**Visit note: online RC brand, steering servo**

The customer sells radio-control parts from its own web shop. It wants a brushless digital hobby servo to steer heavy model cars and move the joints of small robots. It expects to take 30,000 a year and will pay us at most 32 dollars each, packed.

Most of its returns are stripped gears, burnt motors and wet electronics, usually after a wheel has jammed against a rock. It therefore asks for:

- 5.4 N m at stall on 8.4 V, also with the steering rod on a 20 mm horn
- 1.2 N m held continuously, at a nominal 13 W
- 60 degrees in 0.16 s or less, unloaded
- 180 degrees of travel, with no more than 1 degree of slop at the horn
- resistance to splashes, but not immersion
- survival of a 1 m drop in its mailing box
- worn gears that the returns bench can change with hand tools

It must fit existing cars:

- Body 40 x 20 mm, with the output axis 10 mm from the middle of its length.
- Four M4 mounting screws on 48.5 x 10 mm, and 54.5 mm over the mounting ears.
- No more than 32 mm of depth below the ears.
- Standard 25-tooth, 5.9 mm horn spline with an M3 screw.
- Flat three-wire lead, 300 mm long, with the usual 2.54 mm pitch receiver plug.
- Supply of 6.0 to 8.4 V; command pulses of 500 to 2,500 microseconds.

Mass should stay under 95 g, because robot builders put these at the ends of arms. The brand's purple must be on the product itself and must not chip in the post or in use.

For planning: we mould plastics, mill, turn, grind, cut gears and bend sheet in house. Our usual suppliers cover castings, powder metal, stampings, rubber, springs, heat treatment, plating and assembled circuit boards.

The designer's answer:

**What a jammed wheel does**

The stall sizes this servo. At 5.4 N m a 20 mm horn pushes with 5.4 / 0.02 = 270 N, and the output shaft carries that as a side load on top of its gear force. The second case is heat: holding 1.2 N m for minutes with the motor standing still.

Depth below the ears limits the motor. I choose a bought three-phase motor 17 mm across and 18 mm long, with Hall sensors, a winding thermistor and a pinion on its hardened shaft. With the board under it, the ears' underside comes 28.2 mm above the base. A motor 22 mm long would make that 32.2 mm, which is too deep.

At 2,800 rpm per volt and 6.5 A the motor gives 6.5 x 60 / (2π x 2,800) = 22 mN m. With 76% gear efficiency I need 5.4 / (0.0222 x 0.76) = 320 : 1. The unloaded speed is then 2,800 x 8.4 x 6 / 320 = 440 degrees a second, or 0.14 s for 60 degrees. At the rated 1.6 A the torque is 5.4 x 1.6 / 6.5 = 1.33 N m.

**320 to 1 between two axes 19.75 mm apart**

Three meshes would need 6.8 : 1 each. The last wheel can be only about 17 mm across inside a 20 mm case. At module 0.5 that is 33 teeth, so its pinion would have five. Halving the module restores a workable pinion but roughly doubles the root stress. I use four meshes: 9:76, 14:47, 9:37 and 12:33, with modules rising from 0.2 to 0.5. The two slow meshes have 25 degree teeth for stouter roots.

Laid out in a line, the four centre distances add up to 38.2 mm, and I have 19.75. So the train folds back and forth between two axes. The first and third gears turn on one 3 mm centre pin. The second turns in bushes on a rear axis, 0.7 mm behind the motor's. That puts its lower bush right over the motor pinion, so the bush sits on a hood with a slot through which the first wheel reaches the pinion. The second wheel becomes a cup that covers the hood. Overlapping wheels keep 0.3 mm apart.

At stall the last mesh carries 5.4 / 0.00825 = 655 N along the pitch circle, or 722 N along the line of action. All the gears we make are case-hardened 16MnCr5; for the two moulded ones the powder is the similar grade 8620. I estimate up to 1,100 MPa at the tooth roots and 2,450 MPa at the pitch points, with 2,950 MPa low on the second pinion's flank. The centre pin sees about 770 MPa. In a single stall the roots and the pin have margin against some 2,000 MPa, but roots tire above about 900 MPa, so how many stalls they last has to be worked out. The flanks of the two slow meshes are at or past their static limit of about 2,400 MPa, so repeated stalls will mark them. The third wheel's face must grow from 3 to at least 3 x (2,950 / 2,400)² = 4.5 mm and the output wheel's from 4.8 to 5 mm. That lifts the cover's bushes by 1.7 mm, so the cover and the upper bearing must rise to suit, and the longer centre pin's stress has to be worked out again. The model has none of this yet.

The price decides how the gears are made. The output gear combines wheel, stop lug, shaft, spline and sensor slot, and the first gear has two sets of teeth side by side. Metal injection moulding forms each in one shot, leaving only bores, journals and a thread to machine. The second and third pinions have the highest flank stresses, so these two gears are cut from bar. Their pinions and wheels are hobbed separately and pressed together, because a hob cannot run out against a wheel beside the pinion.

**A metal middle, for the pin and for the heat**

A moulded gear deck would be cheapest. But the centre pin has only about 1.8 mm of full grip in the deck, and its foot pushes there with some 400 N: 400 / (2.98 x 1.8) = 75 MPa before any bending. Warm nylon would creep under that. The deck is therefore the top of a metal middle case, which also cools the motor. Holding at 1.6 A heats the winding with up to 1.6² x 8.4 / 6.5 = 3.3 W, and the can lies in a cradle with 0.05 mm of gap all round.

Zinc die casting suits the volume, but a case of about 20 g in aluminium would weigh 49 g in zinc and take the servo past 95 g. Die-cast aluminium is light enough, but its silicon spoils a coloured anodised layer, and paint chips. I take 6061-T6 bar, sawn, milled and anodised purple. The seats for the motor, pin, bush and bearing are cut in one holding, which fixes the gear centres. Five cooling grooves are cut after anodising and stay bright.

The covers are moulded in PA6-GF30, which saves both weight and machining. The upper one holds the pin's other end, which pushes with about 630 N at stall, but there is room for a 7.5 mm bush to spread that over the nylon: 630 / (7.5 x 1.75) = 48 MPa, and a quarter of it in continuous use, still to be tested in warm nylon.

**Output shaft, sensing and sealing**

The output runs in two ball bearings, one on each side of its wheel and 17.35 mm apart: a 686 in the top cover and a 695ZZ in the deck. At stall the gear force gives them 350 and 370 N, against static ratings of 440 and 430 N. The horn's 270 N acts above the upper bearing and can add 270 x 23.9 / 17.35 = 372 N to it, making about 720 N. Pushing the opposite way, it brings the lower one to 370 + 270 x 6.55 / 17.35 = 470 N.

For position I compare a magnetic sensor with a potentiometer. The potentiometer is cheaper and needs no second board, so the price settles it. It hangs under the deck, and its split blade springs against both sides of a slot in the output gear. A lug on that gear meets blocks in the cover about 5 degrees past the 90 degrees of travel each way.

Each case joint has a 0.6 mm nitrile ring in a step 0.45 mm high. The shaft has a 1 mm O-ring in a 0.8 mm gap, and a grommet squeezes the lead where it leaves the case. A 2.4 mm nose outside the end wall would take the body past 40 mm, so the grommet's nose is 1 mm long and lies flush in a recess. That leaves only 1.5 mm of wall to squeeze the grommet on the lead.

**Wiring and order of assembly**

One four-layer board lies in the bottom cover. The motor's phase and sensor pins are soldered straight into it, so motor and board go in and come out as one. The potentiometer's three wires have a service loop and a plug.

After the rear bush, the lower bearing and the grommet, the potentiometer goes into the case. The lead is drawn in through the grommet and soldered to the board outside, the sensor is plugged in, and the drive is raised and screwed to the deck from above. The first gear slides under the hood and the centre pin is pressed through it. The second gear, output gear and third gear follow with grease, then picked shims, the seal and the top cover on four M1.6 screws. The bottom cover closes the case.

**Against the customer's list**

- Stall torque: to be tested; 5.4 N m by calculation, if the gears reach 76%. Tooth flanks will mark if stalls are frequent, until both slow meshes are widened.
- Jammed wheel: open. The blow of a rock can pass the stall torque, and has to be worked out for teeth and stops; the motor depends on the firmware's current limit.
- 20 mm horn at stall: missed, with 720 N on a bearing rated at 440 N in the worst direction, and 470 N on one rated at 430 N in the opposite one. Both must give way to larger bearings with static ratings above their loads, which have to be worked out again for the new spacing. The boss grows wider and taller with the upper one, which goes in past the centre bush; that bush stands 1 mm from the 686 and must shrink or move first. The lower one can be 14 mm across, which leaves 0.7 mm to the potentiometer's screw holes; a 16 mm one would cut into them. The model still has the 686 and 695ZZ.
- Continuous torque: to be tested, with the case temperature; 1.33 N m by calculation, at the same 76%.
- Continuous power: met, 8.4 x 1.6 = 13 W nominal.
- Speed: to be tested; 0.14 s by calculation, without gear drag.
- Travel: met, 180 degrees.
- Slop: the last mesh alone gives 0.04 / 8.25 rad = 0.28 degrees. I estimate 0.9 for the whole train, to be tested.
- Shaft position, ears, holes, spline, screw, lead and plug: met at the given sizes.
- Body: met, 40 x 20 mm, with the grommet flush in the end wall. The lead itself still comes out there, and the car's opening must leave room for it to bend.
- Supply and pulses: the board is laid out for them; to be tested.
- Depth below the ears: met, 28.2 mm.
- Mass: to be weighed. The pieces add up to about 84 g and the lead adds about 4 g, which makes 88 g against 95 g, before the larger bearings and wider gears.
- Splash and 1 m drop: to be tested, the splash above all at the lead's short seal. Four ledges catch the board if a knock bends it down.
- Gear change: met for the three slower gears, which lift out once the top cover is off. The first gear is held by the pressed pin, which must be drawn first; whether hand tools manage that is to be tested. Missed for the motor's pinion, which changes only with the motor, and that is soldered to the board. So I have motor, board and lead stocked as one spare, with the receiver plug clipped on last; a worn pinion then costs a whole drive, and the customer has yet to be asked about that.
- Colour: met by anodising; the grooves are bare metal.
- Price: not costed; that must be done before release, against 32 dollars packed. Moulded covers, two moulded gears and the potentiometer serve it.

Two more points remain. A stall draws 8.4 x 6.5 = 55 W, all of it heat, so I set the firmware a limit: it must cut the current to its rated value within two seconds. Without that the motor burns, and the firmware is no part of this design; it has to be written, and tried on a jammed servo, before any are sold. And the topmost cooling groove crosses the two upper screws at the motor end, which leaves them 4.4 mm of unbroken thread above it.

design.py (build123d, millimetres) builds the pieces and their assembly, and ends with product, the parts list, where each made piece names the folder of its shop programs. Its other words: bodies: what moves as one, the first standing still; joins: how the copies of a body hold; joints: a tree, each at 0 in the pose drawn; couples: gears, screws, belts and cables; cables: drawn only; order: each copy with the way it comes from, and how far; show: about six seconds of the product at work; yearly: how many are made in a year; spec: the ratings, loads, sizes and flows of such a product; drives: what moves each axis. Part 1 of 2:

FILE: design.py
"""Standard-size brushless digital servo: 320:1 steel gears, 5.4 N m at 8.4 V.

x runs across the case, y along it from the motor to the output, z up.
Heights in the gearbox count from the joint between middle case and top cover.
"""

import math
from collections import namedtuple

from build123d import *


# Case
WIDTH = 20
LENGTH = 40  # standard servo body
CORNER_R = 1.5
BASE_H = 4.6
CASE_H = 22.8
JOINT_Z = BASE_H + CASE_H
DRAFT = 0.6
WALL = 1.2
EDGE_R = 0.4
LEAD_IN = 0.3
ROOM_R = WIDTH / 2 - WALL  # the round-ended room of the top cover, and the rim and lip that carry the seals
SEAL_CORD, SEAL_STEP_R, SEAL_STEP_H = 0.6, 9.55, 0.45

# Case screws, M1.6, in notches at the corners
SCREW_D, SCREW_PITCH, SCREW_CORE, SCREW_CLEAR = 1.6, 0.35, 1.25, 1.7
SCREW_X, SCREW_Y = 8.25, 18.25
NOTCH_R, NOTCH_BLEND = 2.05, 0.6
UPPER_SEAT_Z, UPPER_SCREW_L, UPPER_TAPPED, UPPER_DRILLED = 7.1, 14, 7.6, 8.3
LOWER_SEAT_Z, LOWER_SCREW_L, LOWER_TAPPED, LOWER_DRILLED = 1.7, 6, 5.2, 7.7

# Gear train: module, teeth and profile shift of pinion and wheel in each mesh
# backlash is what each tooth is thinned by, more on the moulded wheels; the pinions' tips are cut back to leave a land.
# The two slow meshes have 25 degree teeth, for stout roots and flatter flanks.
Gear = namedtuple("Gear", "module teeth shift addendum angle backlash", defaults=(1, 20, 0.015))
MOTOR_PINION, FIRST_WHEEL = Gear(0.2, 9, 0.5, 0.85), Gear(0.2, 76, -0.5, backlash=0.03)
FIRST_PINION, SECOND_WHEEL = Gear(0.3, 14, 0.75, 0.8), Gear(0.3, 47, -0.58)  # shifted to span the third mesh's centres
SECOND_PINION, THIRD_WHEEL = Gear(0.4, 9, 0.35, 0.9, 25), Gear(0.4, 37, -0.35, angle=25)
THIRD_PINION, OUTPUT_WHEEL = Gear(0.5, 12, 0.45, 0.85, 25), Gear(0.5, 33, -0.45, angle=25, backlash=0.025)
MESHES = [(MOTOR_PINION, FIRST_WHEEL), (FIRST_PINION, SECOND_WHEEL), (SECOND_PINION, THIRD_WHEEL), (THIRD_PINION, OUTPUT_WHEEL)]
RATIOS = [wheel.teeth / pinion.teeth for pinion, wheel in MESHES]
CENTRES = [pinion.module * (pinion.teeth + wheel.teeth) / 2 for pinion, wheel in MESHES]
OUTPUT_Y = 10
CENTRE_Y = OUTPUT_Y - CENTRES[3]
REAR_Y = CENTRE_Y - CENTRES[2]
MOTOR_Y = CENTRE_Y - CENTRES[0]
ROOT_ROUND = 0.2  # the depth of the arc at the root, times the module

# The gears' heights, from the deck up; wheels that overlap stay GEAR_GAP apart
DECK_TOP, THRUST_BOSS_D, THRUST_BOSS_H, GEAR_GAP = -2.9, 5, 0.2, 0.3
FIRST_FACE, SECOND_FACE, OUTPUT_FACE, THIRD_FACE = 1, 1.8, 4.8, 3
FIRST_Z = DECK_TOP + THRUST_BOSS_H
SECOND_WHEEL_Z = FIRST_Z + FIRST_FACE + GEAR_GAP
THIRD_Z = SECOND_WHEEL_Z + SECOND_FACE + GEAR_GAP  # it stands on the first gear's pinion
OUTPUT_Z = THIRD_Z + 0.1
THIRD_TOP_Z = OUTPUT_Z + OUTPUT_FACE + GEAR_GAP + THIRD_FACE

# Axles, knurled bushes and shims
# The first and third gears turn on the centre pin with ground bores; the second pinion is cut on its own shaft.
Axle = namedtuple("Axle", "y bore bush_d bush_l")
CENTRE_AXLE, REAR_AXLE = Axle(CENTRE_Y, 3, 7.5, 2.2), Axle(REAR_Y, 2, 6, 1.9)
AXLES = (CENTRE_AXLE, REAR_AXLE)
RUNNING_PLAY, PIN_PRESS, SMALL_CHAMFER = 0.02, 0.02, 0.15
PIN_D, PIN_L, PIN_Z = CENTRE_AXLE.bore - RUNNING_PLAY, 16.2, -5
REAR_JOURNAL_D, REAR_JOURNAL_L = REAR_AXLE.bore - RUNNING_PLAY, 2
PIN_SHIM, REAR_SHIM, SHAFT_SHIM, SHIM_T, END_FLOAT = (3, 6), (2, 4), (6, 8), 0.2, 0.05
BUSH_PROUD, BUSH_PRESS, BUSH_LEAD_IN = 0.1, 0.08, 0.2
HOOD_BUSH_Z, COVER_BUSH_Z = 0.3, THIRD_TOP_Z + END_FLOAT + SHIM_T
UPPER_REAR_BUSH_Z = COVER_BUSH_Z + GEAR_GAP  # its shim overhangs the third wheel's teeth

# Second and third gears: a pinion's toothed stub is pressed into its wheel
Cluster = namedtuple("Cluster", "pinion length stub_d stub_l wheel face")
SECOND_PINION_Z = HOOD_BUSH_Z + REAR_AXLE.bush_l + SHIM_T
SECOND = Cluster(SECOND_PINION, THIRD_TOP_Z + GEAR_GAP - SECOND_PINION_Z, 4.1, 2.2, SECOND_WHEEL, SECOND_FACE)
THIRD = Cluster(THIRD_PINION, THIRD_TOP_Z - THIRD_Z, 6.7, THIRD_FACE, THIRD_WHEEL, THIRD_FACE)
STUB_PRESS, MOUTH_PLAY, MOUTH_ANGLE = 0.02, 0.05, 120
CUP_D, CUP_BORE = 10.2, 8.2
CUP_DEPTH = SECOND_PINION_Z - SECOND_WHEEL_Z
CUP_H = CUP_DEPTH + SECOND.stub_l

# Output bearings (bore, outside, width), one on each side of the wheel, and the shaft seal
UPPER_BEARING, LOWER_BEARING = (6, 13, 3.5), (5, 13, 4)
UPPER_BEARING_Z, LOWER_BEARING_Z = 10.4, -7.2
UPPER_RELIEF_H = 0.2  # the cover bears on the outer ring only
JOURNAL_D, LOWER_JOURNAL_D = UPPER_BEARING[0] - 0.01, LOWER_BEARING[0] - 0.01  # g6, so that cover and gear lift off
UPPER_SEAT_D, LOWER_SEAT_D = UPPER_BEARING[1] - 0.06, LOWER_BEARING[1] - 0.01  # a light press in the nylon; N7 in the deck
SHAFT_SEAL_CORD, SHAFT_SEAL_POCKET_D, SHAFT_SEAL_POCKET_H, SHAFT_HOLE_D = 1, 7.6, 1.2, 6.3
SHAFT_SEAL_Z = UPPER_BEARING_Z + UPPER_BEARING[2] + SHAFT_SEAL_POCKET_H / 2

# Output gear; heights from the underside of its wheel
OUTPUT_H, JOURNAL_TOP, HUB_D, HUB_BLEND = 20.1, 14.5, 6.6, 0.5
HUB_TOP = UPPER_BEARING_Z - END_FLOAT - SHIM_T - OUTPUT_Z
FOOT_Z = LOWER_BEARING_Z - OUTPUT_Z
HUB_BOTTOM = FOOT_Z + LOWER_BEARING[2]
RECESS_D, RECESS_DEPTH = 11.8, 2.8  # cores the wheel out
SPLINE = Gear(0.22, 25, 0.55, angle=30, backlash=0.06)  # 25T servo spline
SPLINE_D, SPLINE_L, SPLINE_CHAMFER, SPLINE_RUN_OUT = 5.9, 4.4, 0.4, 0.8
HORN_SCREW_D, HORN_SCREW_CORE, HORN_TAPPED, HORN_DRILLED = 3, 2.5, 6, 9  # M3 horn screw
SLOT_W, SLOT_L, SLOT_DEPTH = 1.6, 3.2, 3.2  # drives the potentiometer
LUG_W, LUG_R, LUG_TOP = 3, 8, 9.3  # the stop lug stands over teeth that never mesh
TRAVEL, OVERTRAVEL = 90, 5  # degrees each way

# Top cover
SHOULDER_Z, PLATFORM_Z, STEP_Z, BOSS_Z = 10.2, 12.2, 13.9, 16
STEP_D, BOSS_D, BOSS_CHAMFER = 17.4, 15.7, (0.6, 0.8)
PLATFORM_R, PLATFORM_Y = 9.8, 9.5  # its round end at the output
PLATFORM_NOSE_Y, PLATFORM_NOSE_W, PLATFORM_NOSE_R = -17.3, 14.3, 4
LABEL_Y, LABEL_W, LABEL_DEPTH = (-15.3, 0), (11.2, 13.6), 0.15
EAR_Z, EAR_T, EAR_SPAN = 0.8, 2.9, 54.5  # the span is that of a standard servo
EAR_BEVEL, EAR_BLEND = 0.4, 0.5
PARTING_Z = EAR_Z + EAR_BEVEL
MOUNT_X, MOUNT_Y, MOUNT_D, MOUTH_W = 10, 48.5, 4.4, 3.3  # standard servo mounting holes
LOFT_R = (6.6, 8.2)  # room under the platform at the motor and at the output
KEY_RIB_W, TIE_RIB_T = 1.2, 2.4
STOP_X, STOP_T, STOP_Z = 4.8, 2.4, 6

# Middle case; heights from its underside
BAND_H, GROOVE_W, GROOVE_PITCH, GROOVES = 4.5, 1.5, 3.1, 5
GROOVE_R, GROOVE_Y = 10.2, -9.3  # the floor is one arc
CRADLE_D = 17.1
BAY_R, BAY_Y, BAY_CORNER_R = 8.5, (0, 17.5), 3
REBATE_R, REBATE_H = ROOM_R + 0.05, 1.5  # takes the bottom cover's lip
LEAD_Z, LEAD_SLOT, LEAD_RECESS = 4.2, (6.2, 3), (8, 4.6)  # the recess takes the grommet's nose

# The middle case's top is the gear deck; heights from the joint
MOTOR_Z, POT_Z = -5.1, -8.7  # the deck's underside in the cradle and in the bay
POCKET_R, RIM_TOP, LOW_RIM_TOP, RIM_END_Y = 8.05, 2.1, 0.5, 5  # the rim is low under the output wheel
HOOD_R, HOOD_SLOT_D, HOOD_SLOT_H = 3.8, 16, 1.5
PIN_HOLE_Z, RELIEF_D, RELIEF_H = -6.2, 10, 0.3
SPOT_FACE_D, SPOT_FACE_H = 3.5, 0.4

# Motor and potentiometer
MOTOR_D, MOTOR_CAN_L, MOTOR_CAP_D, MOTOR_L = 17, 16.4, 14.6, 18
MOTOR_PILOT_D, MOTOR_PILOT_H, MOTOR_SCREW_X, MOTOR_TAPPED, PILOT_PLAY = 4, 1.5, 5.8, 3, 0.02
MOTOR_SHAFT_D, MOTOR_SHAFT_L, MOTOR_PINION_L = 2.5, 3.8, 2
ROTOR_D, ROTOR_L, ROTOR_Z, AIR_GAP = 7, 12, -15, 0.3
PHASE_PIN_D, HALL_PIN_D, MOTOR_PIN_L = 0.9, 0.5, 2
POT_D, POT_H, POT_PILOT_D, POT_PILOT_H, POT_SHAFT_D = 9.5, 6, 5, 1, 2.5
POT_SCREWS, POT_EAR_W, POT_EAR_T = [(x, -5.8) for x in (-6.2, 6.2)], 3.2, 1.2
POT_TAG_X, POT_TAG_Y, POT_TAG_Z = (-2, 0, 2), -7.2, -3.6
INNER_SCREW_L = 4
BLADE_SPRING, BLADE_SLIT_W, BLADE_SLIT_L = 0.04, 0.3, 5
MOTOR_KV, VOLTS, RATED_AMPS, STALL_AMPS = 2800, 8.4, 1.6, 6.5
EFFICIENCY = 0.76  # with molybdenum disulphide grease

# Bottom cover, board, film and pad
FLOOR_T, LIP_H, LIP_INNER_R = 1.2, 1.2, 7.95
BOARD_Z, BOARD_T, BOARD_R = 3, 1, 7.75
BOARD_TOP = BOARD_Z + BOARD_T
LEDGE_X, LEDGE_Y, LEDGE_T, LEDGE_GAP = 7.1, 8.5, 1, 0.2
PHASE_PINS = [(x, MOTOR_Y + 4.4) for x in (-4.2, 0, 4.2)]
HALL_PINS = [(1.27 * (k - 2.5), MOTOR_Y - 6) for k in range(6)]
LEAD_PADS = [(x, 13.1) for x in (-2.54, 0, 2.54)]
PHASE_HOLE, HALL_HOLE, LEAD_HOLE = 1.1, 0.7, 1
CAPACITOR_Y, CAPACITOR_D, CAPACITOR_H = 8.5, 6.3, 7.7
FILM_T, FILM_D, FILM_W, FILM_OFFSET = 0.25, 15, 7.4, -0.5
PAD_D, PAD_T = 9, 1.5

# The potentiometer's wires, with their JST SH plug and socket
SOCKET_Y, SOCKET_SIZE, SOCKET_FLOOR, SENSOR_PITCH = 1.8, (5, 2.9, 4.25), 1.3, 1
SENSOR_PLUG_SIZE, SENSOR_PLUG_GRIP = (4, 1.9, 5), 0.02
SENSOR_WIRE_D, SENSOR_LOOP_R = 0.6, 6.35

# Lead, grommet and plug
CORE_D = 1.3
GROMMET_NOSE, GROMMET_NOSE_L, GROMMET_BARB, GROMMET_BARB_L = (7.8, 4.4), 1, (7.2, 4), 0.8
GROMMET_SQUEEZE = 0.2  # a side; it seals the slot and grips the lead
PLUG_W, PLUG_T, PLUG_L, PLUG_PITCH = 7.9, 2.6, 14, 2.54  # JR-type receiver plug
PLUG_AT, PLUG_TURN = (6.5, 54.4, PLUG_T / 2), -24
# Turns of the 300 mm lead: x, y, z, radius; the last lies behind the case
COILS = [(-2.6, 27.5, 15.5, 9.4), (-5.2, 34, 12.6, 9.3), (-7.2, 40.5, 11.6, 10), (-8.8, 47, 11.5, 10.8), (-3, 53.6, 6.4, 5.6)]

ON_Z = (Align.CENTER, Align.CENTER, Align.MIN)
UNDER_Z = (Align.CENTER, Align.CENTER, Align.MAX)
CORNERS = [(x, y) for y in (-SCREW_Y, SCREW_Y) for x in (-SCREW_X, SCREW_X)]
SLOPE = math.tan(math.radians(DRAFT))


def level(z):
    return Plane.XY.offset(z)


def polar(radius, angle):
    return radius * math.cos(angle), radius * math.sin(angle)


def track(radius):
    """The round-ended outline that rim, lip, seals and board share."""
    with BuildSketch() as outline:
        SlotCenterToCenter(2 * OUTPUT_Y, 2 * radius, rotation=90)
    return outline.sketch


def notched(inset):
    """The case's outline with a notch for a screw head in each corner."""
    reach = 2 * NOTCH_R
    with BuildSketch() as outline:
        Rectangle(WIDTH - 2 * inset, LENGTH - 2 * inset)
        with GridLocations(2 * (SCREW_X + NOTCH_R), 2 * (SCREW_Y + NOTCH_R), 2, 2):
            RectangleRounded(2 * reach, 2 * reach, NOTCH_R, mode=Mode.SUBTRACT)
        fillet([v for v in outline.vertices() if abs(v.X) > SCREW_X + 1 or abs(v.Y) > SCREW_Y + 1], NOTCH_BLEND)
    return outline.sketch


def tip_r(gear):
    return gear.module * (gear.teeth / 2 + gear.addendum + gear.shift)


def root_r(gear):
    return gear.module * (gear.teeth / 2 - 1.25 + gear.shift)


def half_tooth(gear, radius):
    """Half the angle that an involute tooth spans at this radius."""
    pressure, pitch_r = math.radians(gear.angle), gear.module * gear.teeth / 2
    thickness = gear.module * (math.pi / 2 + 2 * gear.shift * math.tan(pressure)) - gear.backlash
    roll = math.acos(min(1, pitch_r * math.cos(pressure) / radius))
    return thickness / (2 * pitch_r) + math.tan(pressure) - pressure - math.tan(roll) + roll


def toothed(gear, inner=None, outer=None):
    """A gear's outline with a tooth on +x and round roots, or what lies of it between two radii.

    Inside the base circle the flanks are radial.
    """
    floor, outer = inner or root_r(gear), outer or tip_r(gear)
    foot_r = inner or floor + ROOT_ROUND * gear.module
    start = max(foot_r, gear.module * gear.teeth / 2 * math.cos(math.radians(gear.angle)))
    radii = [start + (outer - start) * (k / 4) ** 1.5 for k in range(5)]
    rising, falling = ([polar(r, side * half_tooth(gear, r)) for r in radii] for side in (-1, 1))
    foot, pitch = half_tooth(gear, foot_r), 2 * math.pi / gear.teeth
    with BuildLine() as tooth:
        Spline(*rising)
        RadiusArc(rising[-1], falling[-1], -outer)
        Spline(*falling[::-1])
        if start > foot_r:
            Line(polar(foot_r, -foot), rising[0])
            Line(falling[0], polar(foot_r, foot))
        ThreePointArc(polar(foot_r, foot), polar(floor, pitch / 2), polar(foot_r, pitch - foot))
    with BuildSketch() as outline:
        make_face([edge.rotate(Axis.Z, k * 360 / gear.teeth) for k in range(gear.teeth) for edge in tooth.edges()])
    return outline.sketch


def stub_pilot(cluster):
    """The drilled hole of a wheel, which clears the root fillets of the stub."""
    return round(2 * root_r(cluster.pinion) + 0.7 * cluster.pinion.module, 1)


def stub_seat(cluster):
    """The broached hole of a wheel: keyed by the stub's teeth and tight on their tips and flanks."""
    thinner = cluster.pinion._replace(backlash=cluster.pinion.backlash + STUB_PRESS / 2)
    return toothed(thinner, stub_pilot(cluster) / 2, (cluster.stub_d - STUB_PRESS) / 2)


def rims(builder, z, radius):
    """The circular edges of one radius at one height."""
    circles = builder.edges().filter_by(GeomType.CIRCLE)
    return [e for e in circles if abs(e.center().Z - z) < 1e-4 and abs(e.radius - radius) < 1e-4]


def cover_room():
    """The inside of the top cover, with its seal step, ribs, stops, bush bosses, bearing seat and seal pocket."""
    ceiling, loft_top, boss_z = SHOULDER_Z - WALL, PLATFORM_Z - WALL, COVER_BUSH_Z + BUSH_PROUD
    seat_r, seat_top = UPPER_SEAT_D / 2, UPPER_BEARING_Z + UPPER_BEARING[2]
    with BuildPart() as room:
        # The wall's draft closes on the case's rim, so the cover sits without play
        extrude(track(ROOM_R), amount=ceiling, taper=DRAFT)
        extrude(track(SEAL_STEP_R), amount=SEAL_STEP_H)
        with BuildSketch(level(ceiling)):
            with Locations((0, MOTOR_Y)):
                Circle(LOFT_R[0])
            with Locations((0, OUTPUT_Y)):
                Circle(LOFT_R[1])
            lean = math.asin((LOFT_R[1] - LOFT_R[0]) / (OUTPUT_Y - MOTOR_Y))
            side = [(r * math.cos(lean), y - r * math.sin(lean)) for r, y in zip(LOFT_R, (MOTOR_Y, OUTPUT_Y))]
            Polygon(*side, *[(-x, y) for x, y in side[::-1]], align=None)
        extrude(amount=loft_top - ceiling)
        # Recess over the third wheel's teeth
        with Locations((0, CENTRE_Y, ceiling)):
            Cylinder(tip_r(THIRD_WHEEL) + GEAR_GAP, boss_z - ceiling, align=ON_Z)
        # Ribs that bear on the ends of the high rim and locate the cover lengthwise
        with BuildSketch(level(LOW_RIM_TOP + 0.1)):
            with Locations((0, RIM_END_Y)), GridLocations(2 * ROOM_R, 0, 2, 1):
                Rectangle(2 * (ROOM_R - POCKET_R), KEY_RIB_W, align=(Align.CENTER, Align.MIN))
        extrude(amount=ceiling, taper=-DRAFT, mode=Mode.SUBTRACT)
        # Ring round the bearing, with its lead-in
        with Locations((0, OUTPUT_Y, UPPER_BEARING_Z)):
            Cylinder(LOFT_R[1] + WALL, loft_top - UPPER_BEARING_Z, align=ON_Z, mode=Mode.SUBTRACT)
            Cone(seat_r + LEAD_IN, seat_r, LEAD_IN, align=ON_Z)
        # Blocks that meet the output's lug just past its travel
        with BuildSketch(level(STOP_Z)):
            with Locations(Location((0, OUTPUT_Y), -OVERTRAVEL)), Locations((STOP_X, -LUG_W / 2)):
                Rectangle(WIDTH / 2 - STOP_X, STOP_T, align=(Align.MIN, Align.MAX))
            mirror(about=Plane.YZ)
        extrude(amount=loft_top - STOP_Z, taper=-DRAFT, mode=Mode.SUBTRACT)
        # Bosses of the two bushes, tied to each other and the centre one to both walls
        with BuildSketch(level(boss_z)):
            for axle in AXLES:
                with Locations((0, axle.y)):
                    Circle(axle.bush_d / 2 + WALL)
            with Locations((0, CENTRE_Y)):
                Rectangle(WIDTH, TIE_RIB_T)
                Rectangle(REAR_AXLE.bush_d, CENTRE_Y - REAR_Y, align=(Align.CENTER, Align.MAX))
        extrude(amount=loft_top - boss_z, mode=Mode.SUBTRACT)
        # Seats of the bushes and the bearing, which a taper leads past the blocks, the inner ring's relief and the seal's pocket
        for axle, bush_z in zip(AXLES, (COVER_BUSH_Z, UPPER_REAR_BUSH_Z)):
            bush_r = (axle.bush_d - BUSH_PRESS) / 2
            with Locations((0, axle.y, boss_z)):
                Cylinder(bush_r, bush_z + axle.bush_l - boss_z, align=ON_Z)
                Cone(bush_r + BUSH_LEAD_IN, bush_r, BUSH_LEAD_IN, align=ON_Z)
        with Locations((0, OUTPUT_Y, UPPER_BEARING_Z + LEAD_IN)):
            Cone(seat_r + SMALL_CHAMFER, seat_r, UPPER_BEARING_Z + LEAD_IN - STOP_Z, align=UNDER_Z)
            Cylinder(seat_r, UPPER_BEARING[2] - LEAD_IN, align=ON_Z)
        with Locations((0, OUTPUT_Y, seat_top)):
            Cylinder(RELIEF_D / 2, UPPER_RELIEF_H, align=ON_Z)
            Cylinder(SHAFT_SEAL_POCKET_D / 2, SHAFT_SEAL_POCKET_H, align=ON_Z)
            Cylinder(SHAFT_HOLE_D / 2, BOSS_Z - seat_top, align=ON_Z)
    return room.part


def platform_outline():
    nose_x = PLATFORM_NOSE_W / 2
    reach = math.hypot(nose_x, PLATFORM_Y - PLATFORM_NOSE_Y)
    touch_x, touch_y = polar(PLATFORM_R, math.atan2(PLATFORM_NOSE_Y - PLATFORM_Y, nose_x) + math.acos(PLATFORM_R / reach))
    right, left = (touch_x, PLATFORM_Y + touch_y), (-touch_x, PLATFORM_Y + touch_y)
    with BuildSketch() as outline:
        with BuildLine():
            FilletPolyline(left, (-nose_x, PLATFORM_NOSE_Y), (nose_x, PLATFORM_NOSE_Y), right, radius=PLATFORM_NOSE_R)
            ThreePointArc(right, (0, PLATFORM_Y + PLATFORM_R), left)
        make_face()
    return outline.sketch


def make_top_cover():
    with BuildPart() as cover:
        # Ears with open mounting holes, rounded above and bevelled below the parting line
        with BuildSketch(level(PARTING_Z)) as ears:
            RectangleRounded(WIDTH, EAR_SPAN, CORNER_R)
        extrude(amount=EAR_T - EAR_BEVEL, taper=DRAFT)
        extrude(ears.sketch, amount=-EAR_BEVEL, taper=30)
        with BuildSketch(level(EAR_Z)):
            with GridLocations(MOUNT_X, MOUNT_Y, 2, 2):
                Circle(MOUNT_D / 2)
            with GridLocations(MOUNT_X, EAR_SPAN, 2, 2):
                Rectangle(MOUTH_W, EAR_SPAN - MOUNT_Y)
            with GridLocations(MOUNT_X, EAR_SPAN, 2, 2):
                Rectangle(MOUTH_W / math.sqrt(2) + NOTCH_BLEND, MOUTH_W / math.sqrt(2) + NOTCH_BLEND, rotation=45)
        extrude(amount=EAR_T, mode=Mode.SUBTRACT)
        fillet(cover.edges().group_by(Axis.Z)[-1], EDGE_R)
        # Body up to the screw seats, blended into the ears, and the notched shoulder
        with BuildSketch(level(PARTING_Z)) as body:
            RectangleRounded(WIDTH, LENGTH, CORNER_R)
        extrude(amount=UPPER_SEAT_Z - PARTING_Z, taper=DRAFT)
        extrude(body.sketch, amount=-PARTING_Z)
        root_y = LENGTH / 2 - (EAR_T - EAR_BEVEL) * SLOPE
        with BuildSketch(Plane.YZ):
            with Locations((0, EAR_Z + EAR_T)), GridLocations(2 * root_y, 0, 2, 1):
                Rectangle(2 * EAR_BLEND, 2 * EAR_BLEND)
            with Locations((0, EAR_Z + EAR_T + EAR_BLEND)), GridLocations(2 * (root_y + EAR_BLEND), 0, 2, 1):
                Circle(EAR_BLEND, mode=Mode.SUBTRACT)
        extrude(amount=WIDTH / 2 - CORNER_R, both=True)
        shoulder = extrude(level(UPPER_SEAT_Z) * notched((UPPER_SEAT_Z - PARTING_Z) * SLOPE), amount=SHOULDER_Z - UPPER_SEAT_Z, mode=Mode.PRIVATE)
        add(shoulder.solid().draft(shoulder.faces().sort_by(Axis.Z)[1:-1], level(UPPER_SEAT_Z), DRAFT))
        fillet(cover.edges().group_by(Axis.Z)[-1], EDGE_R)
        # Platform with its label recess
        extrude(level(SHOULDER_Z - EDGE_R) * platform_outline(), amount=PLATFORM_Z - SHOULDER_Z + EDGE_R, taper=DRAFT)
        fillet(cover.edges().group_by(Axis.Z)[-1], EDGE_R)
        with BuildSketch(level(PLATFORM_Z)) as label:
            side = [(w / 2, y) for w, y in zip(LABEL_W, LABEL_Y)]
            Polygon(*side, *[(-x, y) for x, y in side[::-1]], align=None)
            fillet(label.vertices(), 1)
        extrude(amount=-LABEL_DEPTH, mode=Mode.SUBTRACT)
        # Two-step boss
        with Locations((0, OUTPUT_Y, PLATFORM_Z)):
            Cylinder(STEP_D / 2, STEP_Z - PLATFORM_Z, align=ON_Z)
        fillet(rims(cover, STEP_Z, STEP_D / 2), NOTCH_BLEND)
        with Locations((0, OUTPUT_Y, STEP_Z)):
            Cylinder(BOSS_D / 2, BOSS_Z - STEP_Z, align=ON_Z)
        chamfer(rims(cover, BOSS_Z, BOSS_D / 2), *BOSS_CHAMFER, reference=cover.faces().sort_by(Axis.Z)[-1])
        add(cover_room(), mode=Mode.SUBTRACT)
        with Locations(*CORNERS):
            Cylinder(SCREW_CLEAR / 2, UPPER_SEAT_Z, align=ON_Z, mode=Mode.SUBTRACT)
    return cover.part


def bay_outline():
    """The electronics bay, behind the web of the motor's cradle."""
    with BuildSketch() as bay:
        add(track(BAY_R))
        with Locations((0, BAY_Y[0])):
            Rectangle(WIDTH, BAY_Y[1] - BAY_Y[0], align=(Align.CENTER, Align.MIN), mode=Mode.INTERSECT)
        ends = bay.vertices().group_by(Axis.Y)
        fillet(ends[0] + ends[-1], BAY_CORNER_R)
    return bay.sketch


def make_middle_case():
    deck_top = CASE_H + DECK_TOP
    with BuildPart() as case:
        with BuildSketch():
            RectangleRounded(WIDTH, LENGTH, CORNER_R)
        extrude(amount=CASE_H)
        # Rim that locates the top cover and carries its seal
        extrude(level(CASE_H) * track(ROOM_R), amount=RIM_TOP)
        chamfer(case.edges().group_by(Axis.Z)[-1], LEAD_IN)
        with Locations((0, RIM_END_Y, CASE_H + LOW_RIM_TOP)):
            Box(WIDTH, LENGTH, RIM_TOP, align=(Align.CENTER, Align.MIN, Align.MIN), mode=Mode.SUBTRACT)
        # Gear pocket round the hood that covers the motor's pinion; the first wheel reaches in through a slot
        with BuildSketch(level(deck_top)):
            add(track(POCKET_R))
            with Locations((0, REAR_Y)):
                Circle(HOOD_R, mode=Mode.SUBTRACT)
        extrude(amount=RIM_TOP - DECK_TOP, mode=Mode.SUBTRACT)
        with Locations((0, CENTRE_Y, deck_top)):
            Cylinder(HOOD_SLOT_D / 2, HOOD_SLOT_H, align=ON_Z, mode=Mode.SUBTRACT)
        # Seats of the rear bush, the centre pin and the lower bearing, each with its lead-in
        seats = [(REAR_Y, REAR_AXLE.bush_d - BUSH_PRESS, RIM_TOP, HOOD_BUSH_Z, BUSH_LEAD_IN),
                 (CENTRE_Y, PIN_D - PIN_PRESS, DECK_TOP, PIN_HOLE_Z, SMALL_CHAMFER),
                 (OUTPUT_Y, LOWER_SEAT_D, DECK_TOP, LOWER_BEARING_Z, LEAD_IN)]
        for y, diameter, top, bottom, lead_in in seats:
            with Locations((0, y, CASE_H + top)):
                Cylinder(diameter / 2, top - bottom, align=UNDER_Z, mode=Mode.SUBTRACT)
                Cone(diameter / 2, diameter / 2 + lead_in, lead_in, align=UNDER_Z, mode=Mode.SUBTRACT)
        with Locations((0, OUTPUT_Y, CASE_H + LOWER_BEARING_Z)):
            Cylinder(RELIEF_D / 2, RELIEF_H, align=UNDER_Z, mode=Mode.SUBTRACT)
        # Cradle with the motor's pilot and screw holes
        with Locations((0, MOTOR_Y)):
            Cylinder(CRADLE_D / 2, CASE_H + MOTOR_Z, align=ON_Z, mode=Mode.SUBTRACT)
            Cylinder(MOTOR_PILOT_D / 2, CASE_H + HOOD_BUSH_Z, align=ON_Z, mode=Mode.SUBTRACT)
        with Locations((0, MOTOR_Y, deck_top)), GridLocations(2 * MOTOR_SCREW_X, 0, 2, 1):
            Cylinder(SCREW_CLEAR / 2, DECK_TOP - MOTOR_Z, align=UNDER_Z, mode=Mode.SUBTRACT)
            Cylinder(SPOT_FACE_D / 2, SPOT_FACE_H, align=UNDER_Z, mode=Mode.SUBTRACT)
        # Bay with the potentiometer's pilot and tapped holes
        extrude(bay_outline(), amount=CASE_H + POT_Z, mode=Mode.SUBTRACT)
        with Locations((0, OUTPUT_Y, CASE_H + POT_Z)):
            Cylinder(POT_PILOT_D / 2, DECK_TOP - POT_Z, align=ON_Z, mode=Mode.SUBTRACT)
            with Locations(*POT_SCREWS):
                Cylinder(SCREW_D / 2, DECK_TOP - POT_Z, align=ON_Z, mode=Mode.SUBTRACT)
        # Rebate for the bottom cover's lip, with a step for its seal
        extrude(track(REBATE_R), amount=REBATE_H, mode=Mode.SUBTRACT)
        extrude(track(SEAL_STEP_R), amount=SEAL_STEP_H, mode=Mode.SUBTRACT)
        # Tapped corner holes from both ends
        point = SCREW_CORE / 2 / math.tan(math.radians(70))
        ends = [(level(CASE_H), UPPER_TAPPED, UPPER_DRILLED), (Plane.XY.reverse(), LOWER_TAPPED, LOWER_DRILLED)]
        for face, tapped, drilled in ends:
            with Locations(face), Locations(*CORNERS):
                Cylinder(SCREW_D / 2, tapped, align=UNDER_Z, mode=Mode.SUBTRACT)
                Cylinder(SCREW_CORE / 2, drilled, align=UNDER_Z, mode=Mode.SUBTRACT)
                with Locations((0, 0, -drilled)):
                    Cone(0, SCREW_CORE / 2, point, align=UNDER_Z, mode=Mode.SUBTRACT)
        # Cooling grooves round the motor
        with BuildSketch(*[level(BAND_H + k * GROOVE_PITCH) for k in range(GROOVES)]):
            with Locations((0, GROOVE_Y)):
                Rectangle(2 * WIDTH, WIDTH, align=(Align.CENTER, Align.MAX))
                Circle(GROOVE_R, mode=Mode.SUBTRACT)
        extrude(amount=GROOVE_W, mode=Mode.SUBTRACT)
        # Slot for the lead's grommet, with a recess that keeps its nose inside the body's length
        for opening, depth in ((LEAD_SLOT, LENGTH / 2 - BAY_Y[1]), (LEAD_RECESS, GROMMET_NOSE_L)):
            with BuildSketch(Plane.XZ.offset(-LENGTH / 2)):
                with Locations((0, LEAD_Z)):
                    SlotOverall(*opening)
            extrude(amount=depth, mode=Mode.SUBTRACT)
    return case.part


def base_room():
    """The inside of the bottom cover, with four ledges that catch the board in a knock; the motor's pins carry it."""
    with BuildPart() as room:
        extrude(level(BASE_H + LIP_H) * track(LIP_INNER_R), amount=FLOOR_T - BASE_H - LIP_H, taper=DRAFT)
        fillet(room.edges().group_by(Axis.Z)[0], NOTCH_BLEND)
        with BuildSketch(level(BOARD_Z - LEDGE_GAP)):
            with GridLocations(2 * ROOM_R, 2 * LEDGE_Y, 2, 2):
                Rectangle(2 * (ROOM_R - LEDGE_X), LEDGE_T)
        extrude(amount=-BOARD_Z, taper=-DRAFT, mode=Mode.SUBTRACT)
    return room.part


def make_bottom_cover():
    with BuildPart() as cover:
        with BuildSketch(level(BASE_H)):
            RectangleRounded(WIDTH, LENGTH, CORNER_R)
        extrude(amount=LOWER_SEAT_Z - BASE_H, taper=DRAFT)
        extrude(level(LOWER_SEAT_Z) * notched((BASE_H - LOWER_SEAT_Z) * SLOPE), amount=-LOWER_SEAT_Z, taper=DRAFT)
        fillet(cover.edges().group_by(Axis.Z)[0], EDGE_R)
        extrude(level(BASE_H) * track(ROOM_R), amount=LIP_H)
        chamfer(cover.edges().group_by(Axis.Z)[-1], LEAD_IN)
        add(base_room(), mode=Mode.SUBTRACT)
        with Locations(*CORNERS):
            Cylinder(SCREW_CLEAR / 2, BASE_H, align=ON_Z, mode=Mode.SUBTRACT)
    return cover.part


def knurled_bush(axle):
    """The knurl is drawn at its crests."""
    with BuildPart() as bush:
        Cylinder(axle.bush_d / 2, axle.bush_l, align=ON_Z)
        Cylinder(axle.bore / 2, axle.bush_l, align=ON_Z, mode=Mode.SUBTRACT)
        chamfer(bush.edges().filter_by(GeomType.CIRCLE), SMALL_CHAMFER)
    return bush.part


def make_centre_bush():
    return knurled_bush(CENTRE_AXLE)


def make_rear_bush():
    return knurled_bush(REAR_AXLE)


def make_centre_pin():
    with BuildPart() as pin:
        Cylinder(PIN_D / 2, PIN_L, align=ON_Z)
        chamfer(pin.edges().filter_by(GeomType.CIRCLE), SMALL_CHAMFER)
    return pin.part


def running_bore(bottom, top, stock=0):
    """The hole for the centre pin, chamfered at both ends, with stock on its diameter."""
    radius, mouth = (CENTRE_AXLE.bore - stock) / 2, CENTRE_AXLE.bore / 2 + SMALL_CHAMFER
    with BuildPart() as bore:
        with Locations((0, 0, bottom)):
            Cylinder(radius, top - bottom, align=ON_Z)
            Cone(mouth, radius, mouth - radius, align=ON_Z)
        with Locations((0, 0, top)):
            Cone(radius, mouth, mouth - radius, align=UNDER_Z)
    return bore.part


def first_blank(stock=0):
    """Wheel, pinion and thrust boss in one; z = 0 is the wheel's underside."""
    with BuildPart() as gear:
        extrude(toothed(FIRST_WHEEL), amount=FIRST_FACE)
        extrude(toothed(FIRST_PINION), amount=THIRD_Z - FIRST_Z)
        Cylinder(THRUST_BOSS_D / 2, THRUST_BOSS_H, align=UNDER_Z)
        add(running_bore(-THRUST_BOSS_H, THIRD_Z - FIRST_Z, stock), mode=Mode.SUBTRACT)
    return gear.part


def make_first_gear():
    return first_blank()


def stub_pinion(cluster):
    """A pinion whose teeth are turned down at z = 0 to a chamfered stub with a shoulder."""
    stub_r, clear_r = cluster.stub_d / 2, 2 * tip_r(cluster.pinion)
    with BuildPart() as pinion:
        extrude(toothed(cluster.pinion), amount=cluster.length)
        with BuildSketch(Plane.XZ):
            Polygon((stub_r - LEAD_IN, 0), (clear_r, 0), (clear_r, cluster.stub_l), (stub_r, cluster.stub_l), (stub_r, LEAD_IN), align=None)
        revolve(axis=Axis.Z, mode=Mode.SUBTRACT)
    return pinion.part


def seat_mouth(cluster):
    """The countersink that leads a stub into its wheel; z = 0 is the wheel's face."""
    radius = cluster.stub_d / 2 + MOUTH_PLAY
    with BuildPart() as mouth:
        Cone(0, radius, radius / math.tan(math.radians(MOUTH_ANGLE / 2)), align=UNDER_Z)
    return mouth.part


def make_second_pinion():
    with BuildPart() as pinion:
        add(stub_pinion(SECOND))
        # Its two journals
        with Locations((0, 0, -REAR_JOURNAL_L)):
            Cylinder(REAR_JOURNAL_D / 2, SECOND.length + 2 * REAR_JOURNAL_L, align=ON_Z)
        ends = pinion.edges().group_by(Axis.Z)
        chamfer(ends[0] + ends[-1], SMALL_CHAMFER)
    return pinion.part


def make_second_wheel():
    with BuildPart() as wheel:
        extrude(toothed(SECOND_WHEEL), amount=SECOND.face)
        # Cup that covers the deck's hood
        Cylinder(CUP_D / 2, CUP_H, align=ON_Z)
        chamfer(rims(wheel, CUP_H, CUP_D / 2), LEAD_IN)
        Cylinder(CUP_BORE / 2, CUP_DEPTH, align=ON_Z, mode=Mode.SUBTRACT)
        # Seat of the pinion, countersunk
        extrude(stub_seat(SECOND), amount=CUP_H, mode=Mode.SUBTRACT)
        with Locations((0, 0, CUP_H)):
            add(seat_mouth(SECOND), mode=Mode.SUBTRACT)
    return wheel.part


def make_third_pinion():
    with BuildPart() as pinion:
        add(stub_pinion(THIRD))
        add(running_bore(0, THIRD.length), mode=Mode.SUBTRACT)
    return pinion.part


def make_third_wheel():
    with BuildPart() as wheel:
        extrude(toothed(THIRD_WHEEL), amount=THIRD.face)
        # Seat of the pinion, countersunk
        extrude(stub_seat(THIRD), amount=THIRD.face, mode=Mode.SUBTRACT)
        with Locations((0, 0, THIRD.face)):
            add(seat_mouth(THIRD), mode=Mode.SUBTRACT)
    return wheel.part


def output_blank(stock=0):
    """Wheel, lug, shaft and spline in one, with stock on the diameters of both journals."""
    spline_z, spline_r, foot_r = OUTPUT_H - SPLINE_L, SPLINE_D / 2, (LOWER_JOURNAL_D + stock) / 2
    with BuildPart() as gear:
        # Upper journal and spline
        Cylinder((JOURNAL_D + stock) / 2, JOURNAL_TOP, align=ON_Z)
        Cylinder(spline_r, OUTPUT_H, align=ON_Z)
        chamfer(rims(gear, OUTPUT_H, spline_r), SPLINE_CHAMFER)
        with BuildSketch(level(spline_z)):
            Circle(SPLINE_D)
            add(toothed(SPLINE, outer=spline_r + 0.04), mode=Mode.SUBTRACT)
        extrude(amount=SPLINE_L, mode=Mode.SUBTRACT)
        with Locations((0, 0, spline_z)):
            Cone(spline_r - 0.02, root_r(SPLINE) - 0.02, SPLINE_RUN_OUT, align=ON_Z)
        # Wheel, cored out from below, on its hub, and the lower journal
        extrude(toothed(OUTPUT_WHEEL), amount=OUTPUT_FACE)
        Cylinder(RECESS_D / 2, RECESS_DEPTH, align=ON_Z, mode=Mode.SUBTRACT)
        with Locations((0, 0, HUB_BOTTOM)):
            Cylinder(HUB_D / 2, HUB_TOP - HUB_BOTTOM, align=ON_Z)
            Cylinder(foot_r, HUB_BOTTOM - FOOT_Z, align=UNDER_Z)
        chamfer(rims(gear, FOOT_Z, foot_r), LEAD_IN + stock / 2)
        fillet(rims(gear, RECESS_DEPTH, HUB_D / 2) + rims(gear, RECESS_DEPTH, RECESS_D / 2) + rims(gear, OUTPUT_FACE, HUB_D / 2), HUB_BLEND)
        # Stop lug, blended into the hub, and the drive slot
        with BuildSketch(level(OUTPUT_FACE)) as lug:
            Circle(LUG_R)
            Rectangle(2 * LUG_R, LUG_W, align=(Align.MIN, Align.CENTER), mode=Mode.INTERSECT)
            Circle(HUB_D / 2)
            fillet([v for v in lug.vertices() if 0 < v.X < HUB_D / 2], HUB_BLEND)
        extrude(amount=LUG_TOP - OUTPUT_FACE)
        with BuildSketch(level(FOOT_Z)):
            SlotOverall(SLOT_L, SLOT_W)
        extrude(amount=SLOT_DEPTH, mode=Mode.SUBTRACT)
    return gear.part


def make_output_gear():
    with BuildPart() as gear:
        add(output_blank())
        # Tapped hole for the horn screw
        with Locations((0, 0, OUTPUT_H)):
            Cylinder(HORN_SCREW_D / 2, HORN_TAPPED, align=UNDER_Z, mode=Mode.SUBTRACT)
            Cylinder(HORN_SCREW_CORE / 2, HORN_DRILLED, align=UNDER_Z, mode=Mode.SUBTRACT)
            Cone(HORN_SCREW_D / 2, HORN_SCREW_D / 2 + 0.2, 0.2, align=UNDER_Z, mode=Mode.SUBTRACT)
        with Locations((0, 0, OUTPUT_H - HORN_DRILLED)):
            Cone(0, HORN_SCREW_CORE / 2, HORN_SCREW_CORE / 2 / math.tan(math.radians(59)), align=UNDER_Z, mode=Mode.SUBTRACT)
    return gear.part


def make_control_board():
    with BuildPart() as board:
        with BuildSketch():
            add(track(BOARD_R))
            for places, hole in ((PHASE_PINS, PHASE_HOLE), (HALL_PINS, HALL_HOLE), (LEAD_PADS, LEAD_HOLE)):
                with Locations(*places):
                    Circle(hole / 2, mode=Mode.SUBTRACT)
        extrude(amount=BOARD_T)
    return board.part


def film_outline():
    """It lies between the motor's two rows of pins."""
    with BuildSketch() as outline:
        Circle(FILM_D / 2)
        with Locations((0, FILM_OFFSET)):
            Rectangle(2 * FILM_D, FILM_W, mode=Mode.INTERSECT)
        fillet(outline.vertices(), 1)
    return outline.sketch


def make_insulating_film():
    with BuildPart() as film:
        extrude(film_outline(), amount=FILM_T)
    return film.part


def make_foam_pad():
    with BuildPart() as pad:
        Cylinder(PAD_D / 2, PAD_T, align=UNDER_Z)
    return pad.part


def make_grommet():
    """z runs along the lead, out of the case; the floor of the wall's recess is z = 0."""
    wall = LENGTH / 2 - GROMMET_NOSE_L - BAY_Y[1]
    with BuildPart() as grommet:
        with BuildSketch():
            SlotOverall(*GROMMET_NOSE)
        extrude(amount=GROMMET_NOSE_L, taper=10)
        with BuildSketch():
            SlotOverall(*(side + 2 * GROMMET_SQUEEZE for side in LEAD_SLOT))
        extrude(amount=-wall)
        with BuildSketch(level(-wall)):
            SlotOverall(*GROMMET_BARB)
        extrude(amount=-GROMMET_BARB_L, taper=25)
        with BuildSketch():
            SlotOverall(3 * CORE_D, CORE_D)
        extrude(amount=2 * wall, both=True, mode=Mode.SUBTRACT)
    return grommet.part


# Bought parts


def make_motor():
    """Can, stator and Hall board; z = 0 is the mounting face."""
    pilot_r = (MOTOR_PILOT_D - PILOT_PLAY) / 2
    with BuildPart() as motor:
        Cylinder(MOTOR_D / 2, MOTOR_CAN_L, align=UNDER_Z)
        chamfer(motor.edges().filter_by(GeomType.CIRCLE), LEAD_IN)
        Cylinder(MOTOR_CAP_D / 2, MOTOR_L, align=UNDER_Z)
        Cylinder(pilot_r, MOTOR_PILOT_H, align=ON_Z)
        chamfer(rims(motor, MOTOR_PILOT_H, pilot_r), LEAD_IN)
        for places, diameter in ((PHASE_PINS, PHASE_PIN_D), (HALL_PINS, HALL_PIN_D)):
            with Locations(*[(x, y - MOTOR_Y, -MOTOR_L) for x, y in places]):
                Cylinder(diameter / 2, MOTOR_PIN_L, align=UNDER_Z)
        with GridLocations(2 * MOTOR_SCREW_X, 0, 2, 1):
            Cylinder(SCREW_D / 2, MOTOR_TAPPED, align=UNDER_Z, mode=Mode.SUBTRACT)
        with Locations((0, 0, ROTOR_Z - 0.05)):
            Cylinder(ROTOR_D / 2 + AIR_GAP, ROTOR_L + 0.1, align=ON_Z, mode=Mode.SUBTRACT)
        with Locations((0, 0, -MOTOR_CAN_L - 0.2)):
            Cylinder(MOTOR_SHAFT_D / 2 + 0.01, MOTOR_L + MOTOR_PILOT_H, align=ON_Z, mode=Mode.SUBTRACT)
    return motor.part


def make_motor_rotor():
    """The pinion is cut on the end of its shaft."""
    pinion_z = MOTOR_SHAFT_L - MOTOR_PINION_L
    with BuildPart() as rotor:
        with Locations((0, 0, -MOTOR_CAN_L)):
            Cylinder(MOTOR_SHAFT_D / 2, MOTOR_CAN_L + pinion_z, align=ON_Z)
        extrude(level(pinion_z) * toothed(MOTOR_PINION), amount=MOTOR_PINION_L)
        with Locations((0, 0, ROTOR_Z)):
            Cylinder(ROTOR_D / 2, ROTOR_L, align=ON_Z)
    return rotor.part


def make_potentiometer():
    """z = 0 is the mounting face."""
    pilot_r = (POT_PILOT_D - PILOT_PLAY) / 2
    with BuildPart() as pot:
        Cylinder(POT_D / 2, POT_H, align=UNDER_Z)
        Cylinder(pilot_r, POT_PILOT_H, align=ON_Z)
        chamfer(rims(pot, POT_PILOT_H, pilot_r), LEAD_IN)
        with BuildSketch():
            for screw in POT_SCREWS:
                SlotCenterPoint((0.6 * screw[0], 0.6 * screw[1]), screw, POT_EAR_W)
            with Locations(*POT_SCREWS):
                Circle(SCREW_CLEAR / 2, mode=Mode.SUBTRACT)
        extrude(amount=-POT_EAR_T)
        with Locations(*[(x, POT_TAG_Y, POT_TAG_Z) for x in POT_TAG_X]):
            Box(1, POT_D / 2, 0.3, align=(Align.CENTER, Align.MIN, Align.MIN))
        Cylinder(POT_SHAFT_D / 2 + 0.02, POT_H + 2.1, mode=Mode.SUBTRACT)
        with Locations((0, 0, -POT_H / 2)):
            Cylinder(POT_D / 2 - 1.3, 1.1, mode=Mode.SUBTRACT)
    return pot.part


def make_potentiometer_shaft():
    """Its split blade springs against both sides of the output gear's slot, so that no motion is lost."""
    blade_z, top = LOWER_BEARING_Z - RELIEF_H - POT_Z, LOWER_BEARING_Z + SLOT_DEPTH - 0.4 - POT_Z
    with BuildPart() as shaft:
        with Locations((0, 0, -POT_H / 2)):
            Cylinder(POT_SHAFT_D / 2, POT_H / 2 + blade_z, align=ON_Z)
            Cylinder(POT_D / 2 - 1.5, 1)  # wiper carrier
        with BuildSketch(level(blade_z)):
            Circle(POT_SHAFT_D / 2)
            Rectangle(POT_SHAFT_D + 1, SLOT_W + BLADE_SPRING, mode=Mode.INTERSECT)
        extrude(amount=top - blade_z)
        chamfer(shaft.edges().group_by(Axis.Z)[-1], LEAD_IN)
        with Locations((0, 0, top)):
            Box(2 * POT_SHAFT_D, BLADE_SLIT_W, BLADE_SLIT_L, align=UNDER_Z, mode=Mode.SUBTRACT)
    return shaft.part


def keyed_outline(inset):
    """The sensor plug's section; the rib on one side keys it."""
    width, depth = (side - 2 * inset for side in SENSOR_PLUG_SIZE[:2])
    with BuildSketch() as outline:
        Rectangle(width, depth)
        with Locations((0, depth / 2)):
            Rectangle(SENSOR_PITCH, 0.4)
    return outline.sketch


def make_sensor_socket():
    with BuildPart() as socket:
        Box(*SOCKET_SIZE, align=ON_Z)
        with GridLocations(SENSOR_PITCH, 0, 3, 1):
            Box(0.2, SOCKET_SIZE[1] / 2 + 0.6, 0.2, align=(Align.CENTER, Align.MIN, Align.MIN))  # terminals
        extrude(level(SOCKET_FLOOR) * keyed_outline(SENSOR_PLUG_GRIP / 2), amount=SOCKET_SIZE[2], mode=Mode.SUBTRACT)
    return socket.part


def make_sensor_plug():
    with BuildPart() as plug:
        extrude(keyed_outline(0), amount=SENSOR_PLUG_SIZE[2])
        with Locations((0, 0, SENSOR_PLUG_SIZE[2])):
            Box(*SOCKET_SIZE[:2], 1.2, align=UNDER_Z)  # grip
    return plug.part


def inner_ring(bearing):
    bore, outside, width = bearing
    with BuildPart() as ring:
        Cylinder(bore / 2 + (outside - bore) / 8, width, align=ON_Z)
        Cylinder(bore / 2, width, align=ON_Z, mode=Mode.SUBTRACT)
    return ring.part


def outer_ring(bearing):
    """With the balls and their cage."""
    bore, outside, width = bearing
    section = (outside - bore) / 8
    with BuildPart() as ring:
        Cylinder(outside / 2, width, align=ON_Z)
        Cylinder(bore / 2 + section + 0.02, width, align=ON_Z, mode=Mode.SUBTRACT)
        with Locations((0, 0, 0), (0, 0, width)):
            Cylinder(outside / 2 - section, 0.4, mode=Mode.SUBTRACT)
    return ring.part


def make_upper_bearing_inner():
    return inner_ring(UPPER_BEARING)

def make_upper_bearing_outer():
    return outer_ring(UPPER_BEARING)


def make_lower_bearing_inner():
    return inner_ring(LOWER_BEARING)


def make_lower_bearing_outer():
    return outer_ring(LOWER_BEARING)


def shim(bore, outside):
    with BuildPart() as washer:
        Cylinder(outside / 2, SHIM_T, align=ON_Z)
        Cylinder(bore / 2, SHIM_T, align=ON_Z, mode=Mode.SUBTRACT)
    return washer.part


def make_pin_shim():
    return shim(*PIN_SHIM)


def make_rear_shim():
    return shim(*REAR_SHIM)


def make_shaft_shim():
    return shim(*SHAFT_SHIM)


def make_shaft_seal():
    with BuildPart() as ring:
        Torus((UPPER_BEARING[0] + SHAFT_SEAL_CORD) / 2, SHAFT_SEAL_CORD / 2)
    return ring.part


def make_case_seal():
    """A round O-ring, stretched over the case's rim or the bottom cover's lip and drawn before it is squeezed."""
    radius = ROOM_R + SEAL_CORD / 2
    with BuildPart() as ring:
        with BuildSketch(Plane.XZ):
            with Locations((radius, 0)):
                Circle(SEAL_CORD / 2)
        sweep(path=track(radius).wire())
    return ring.part


def socket_screw(length):
    with BuildPart() as screw:
        Cylinder(1.5, SCREW_D, align=ON_Z)
        fillet(rims(screw, SCREW_D, 1.5), 0.3)
        Cylinder(SCREW_D / 2, length, align=UNDER_Z)
        chamfer(rims(screw, -length, SCREW_D / 2), 0.19)
        with BuildSketch(level(SCREW_D)):
            RegularPolygon(0.75, 6, major_radius=False)
        extrude(amount=-0.88, mode=Mode.SUBTRACT)
    return screw.part


def pan_screw():
    with BuildPart() as screw:
        Cylinder(SCREW_D, 1.3, align=ON_Z)
        fillet(rims(screw, 1.3, SCREW_D), 0.6)
        Cylinder(SCREW_D / 2, INNER_SCREW_L, align=UNDER_Z)
        chamfer(rims(screw, -INNER_SCREW_L, SCREW_D / 2), 0.19)
        with Locations((0, 0, 1.3)):
            Box(1.6, 0.4, 1.5, mode=Mode.SUBTRACT)
            Box(0.4, 1.6, 1.5, mode=Mode.SUBTRACT)
    return screw.part


def make_upper_screw():
    return socket_screw(UPPER_SCREW_L)


def make_lower_screw():
    return socket_screw(LOWER_SCREW_L)


def make_motor_screw():
    return pan_screw()


def make_sensor_screw():
    return pan_screw()


def make_capacitor():
    with BuildPart() as capacitor:
        Cylinder(CAPACITOR_D / 2, CAPACITOR_H, align=ON_Z)
        fillet(rims(capacitor, CAPACITOR_H, CAPACITOR_D / 2), EDGE_R)
        Box(CAPACITOR_D + 0.3, CAPACITOR_D + 0.3, 1.2, align=ON_Z)
        Box(CAPACITOR_D + 1.5, 0.8, 0.2, align=ON_Z)  # terminals
    return capacitor.part


def make_plug():
    """x runs from the lead to the mating face."""
    with BuildPart() as plug:
        Box(PLUG_L, PLUG_W, PLUG_T, align=(Align.MIN, Align.CENTER, Align.CENTER))
        chamfer(plug.edges().filter_by(Axis.X).group_by(Axis.Z)[0], 0.5)  # polarity key
        for y in (-PLUG_PITCH, 0, PLUG_PITCH):
            with Locations((PLUG_L, y, 0)):
                Box(12, 1, 1, mode=Mode.SUBTRACT)  # socket
            with Locations((PLUG_L * 0.35, y, PLUG_T / 2)):
                Box(3, 1.6, 1, mode=Mode.SUBTRACT)  # window of the contact's latch
    return plug.part


def meshed(turn, gear, mate, toward):
    """The turn of a mate, lying in the direction toward, that puts a gap opposite the gear's tooth."""
    return (toward + 180 + 180 / mate.teeth - (turn - toward) * gear.teeth / mate.teeth) % (360 / mate.teeth)


OUTPUT_TURN = 90  # at neutral the stop lug points away from the gear train
THIRD_TURN = meshed(OUTPUT_TURN, OUTPUT_WHEEL, THIRD_PINION, -90)
SECOND_TURN = meshed(THIRD_TURN, THIRD_WHEEL, SECOND_PINION, -90)
FIRST_TURN = meshed(SECOND_TURN, SECOND_WHEEL, FIRST_PINION, 90)
MOTOR_TURN = meshed(FIRST_TURN, FIRST_WHEEL, MOTOR_PINION, -90)


def at(y, z, turn=0, x=0, flip=False):
    """A place in the gearbox; a flipped piece is turned over about its own x."""
    return Location((x, y, JOINT_Z + z), (0, 0, turn)) * Location((0, 0, 0), (180 * flip, 0, 0))


def lead_core(k):
    """The way of one core of the flat lead (k = -1, 0, 1), from its pad through the coil to the plug."""
    exit_z = BASE_H + LEAD_Z
    pad_x, pad_y = LEAD_PADS[k + 1]
    way = [((pad_x, pad_y, BOARD_TOP), (0, 0, 1)),
           ((k * CORE_D, BAY_Y[1] - GROMMET_BARB_L + 0.4, exit_z), (0, 1, 0)),
           ((k * CORE_D, LENGTH / 2 + 2.4, exit_z), (0, 1, 0))]
    for n, (x, y, z, radius) in enumerate(COILS):
        for quarter in range(4):
            dx, dz = polar(1, quarter * math.pi / 2)
            point = (x + radius * dx, y + 1.6 * (quarter - 2) - k * CORE_D, z + radius * dz)
            way.append((point, (-dz, 0.1, dx)))
    way[3] = ((6.2 + 0.7 * k, 26.5 - 1.1 * k, 17), (0, 0, 1))
    along, across = polar(1, math.radians(PLUG_TURN)), polar(1, math.radians(PLUG_TURN - 90))
    way.append(((PLUG_AT[0] + k * PLUG_PITCH * across[0], PLUG_AT[1] + k * PLUG_PITCH * across[1], PLUG_AT[2]), (*along, 0)))
    return [["case", list(point), list(direction)] for point, direction in way]


def sensor_wire(k):
    """The way of one wire (k = -1, 0, 1): from the plug once round the potentiometer, as a service loop, to its tag."""
    plug_top, tag_z = BOARD_TOP + SOCKET_FLOOR + SENSOR_PLUG_SIZE[2], JOINT_Z + POT_Z + POT_TAG_Z
    radius = SENSOR_LOOP_R + k * (SENSOR_WIRE_D + 0.05)
    way = [((k * SENSOR_PITCH, SOCKET_Y, plug_top), (0, 0, 1))]
    for angle in range(-45, 226, 45):
        dx, dy = polar(1, math.radians(angle))
        way.append(((radius * dx, OUTPUT_Y + radius * dy, plug_top + 2.8), (-dy, dx, 0)))
    way.append(((POT_TAG_X[k + 1], OUTPUT_Y - radius, tag_z), (1, 0, 1)))
    return [["case", list(point), list(direction)] for point, direction in way]


if __name__ == "__main__":
    rear_bush, rear_shim, case_seal = make_rear_bush(), make_rear_shim(), make_case_seal()
    upper_screw, lower_screw = make_upper_screw(), make_lower_screw()
    motor_screw, sensor_screw = make_motor_screw(), make_sensor_screw()
    assembly = Compound(children=[
        Location((0, 0, BASE_H)) * make_middle_case(),  # Middle case-1
        at(0, 0) * make_top_cover(),  # Top cover-1
        Location((0, 0, 0)) * make_bottom_cover(),  # Bottom cover-1
        at(CENTRE_Y, COVER_BUSH_Z) * make_centre_bush(),  # Centre bush-1
        *[at(REAR_Y, z) * rear_bush for z in (HOOD_BUSH_Z, UPPER_REAR_BUSH_Z)],  # Rear bush
        at(CENTRE_Y, PIN_Z) * make_centre_pin(),  # Centre pin-1
        at(CENTRE_Y, COVER_BUSH_Z - SHIM_T) * make_pin_shim(),  # Pin shim-1
        *[at(REAR_Y, z - SHIM_T) * rear_shim for z in (SECOND_PINION_Z, UPPER_REAR_BUSH_Z)],  # Rear shim
        at(MOTOR_Y, MOTOR_Z) * make_motor(),  # Motor-1
        at(MOTOR_Y, MOTOR_Z, MOTOR_TURN) * make_motor_rotor(),  # Motor rotor-1
        at(CENTRE_Y, FIRST_Z, FIRST_TURN) * make_first_gear(),  # First gear-1
        at(REAR_Y, SECOND_WHEEL_Z, SECOND_TURN) * make_second_wheel(),  # Second wheel-1
        at(REAR_Y, SECOND_PINION_Z, SECOND_TURN) * make_second_pinion(),  # Second pinion-1
        at(CENTRE_Y, THIRD_TOP_Z, THIRD_TURN, flip=True) * make_third_wheel(),  # Third wheel-1
        at(CENTRE_Y, THIRD_TOP_Z, THIRD_TURN, flip=True) * make_third_pinion(),  # Third pinion-1
        at(OUTPUT_Y, OUTPUT_Z, OUTPUT_TURN) * make_output_gear(),  # Output gear-1
        at(OUTPUT_Y, OUTPUT_Z + HUB_TOP) * make_shaft_shim(),  # Shaft shim-1
        at(OUTPUT_Y, LOWER_BEARING_Z) * make_lower_bearing_inner(),  # Lower bearing inner-1
        at(OUTPUT_Y, LOWER_BEARING_Z) * make_lower_bearing_outer(),  # Lower bearing outer-1
        at(OUTPUT_Y, UPPER_BEARING_Z) * make_upper_bearing_inner(),  # Upper bearing inner-1
        at(OUTPUT_Y, UPPER_BEARING_Z) * make_upper_bearing_outer(),  # Upper bearing outer-1
        at(OUTPUT_Y, SHAFT_SEAL_Z) * make_shaft_seal(),  # Shaft seal-1
        at(OUTPUT_Y, POT_Z) * make_potentiometer(),  # Potentiometer-1
        at(OUTPUT_Y, POT_Z, OUTPUT_TURN) * make_potentiometer_shaft(),  # Potentiometer shaft-1
        at(OUTPUT_Y, POT_Z - POT_H) * make_foam_pad(),  # Foam pad-1
        at(MOTOR_Y, MOTOR_Z - MOTOR_L - FILM_T) * make_insulating_film(),  # Insulating film-1
        Location((0, 0, BOARD_Z)) * make_control_board(),  # Control board-1
        Location((0, CAPACITOR_Y, BOARD_TOP)) * make_capacitor(),  # Capacitor-1
        Location((0, SOCKET_Y, BOARD_TOP)) * make_sensor_socket(),  # Sensor socket-1
        Location((0, SOCKET_Y, BOARD_TOP + SOCKET_FLOOR)) * make_sensor_plug(),  # Sensor plug-1
        Location((0, LENGTH / 2 - GROMMET_NOSE_L, BASE_H + LEAD_Z), (-90, 0, 0)) * make_grommet(),  # Grommet-1
        Location(PLUG_AT, (0, 0, PLUG_TURN)) * make_plug(),  # Plug-1
        at(0, SEAL_STEP_H / 2) * case_seal,  # Case seal-1
        Location((0, 0, BASE_H + SEAL_STEP_H / 2)) * case_seal,  # Case seal-2
        *[at(y, UPPER_SEAT_Z, x=x) * upper_screw for x, y in CORNERS],  # Upper screw
        *[Location((x, y, LOWER_SEAT_Z), (180, 0, 0)) * lower_screw for x, y in CORNERS],  # Lower screw
        *[at(MOTOR_Y, DECK_TOP - SPOT_FACE_H, x=x) * motor_screw for x in (-MOTOR_SCREW_X, MOTOR_SCREW_X)],  # Motor screw
        *[at(OUTPUT_Y + y, POT_Z - POT_EAR_T, x=x, flip=True) * sensor_screw for x, y in POT_SCREWS],  # Sensor screw
    ])

RATIO = math.prod(RATIOS)
STALL_TORQUE = round(STALL_AMPS * 60 / (2 * math.pi * MOTOR_KV) * RATIO * EFFICIENCY, 1)  # N m
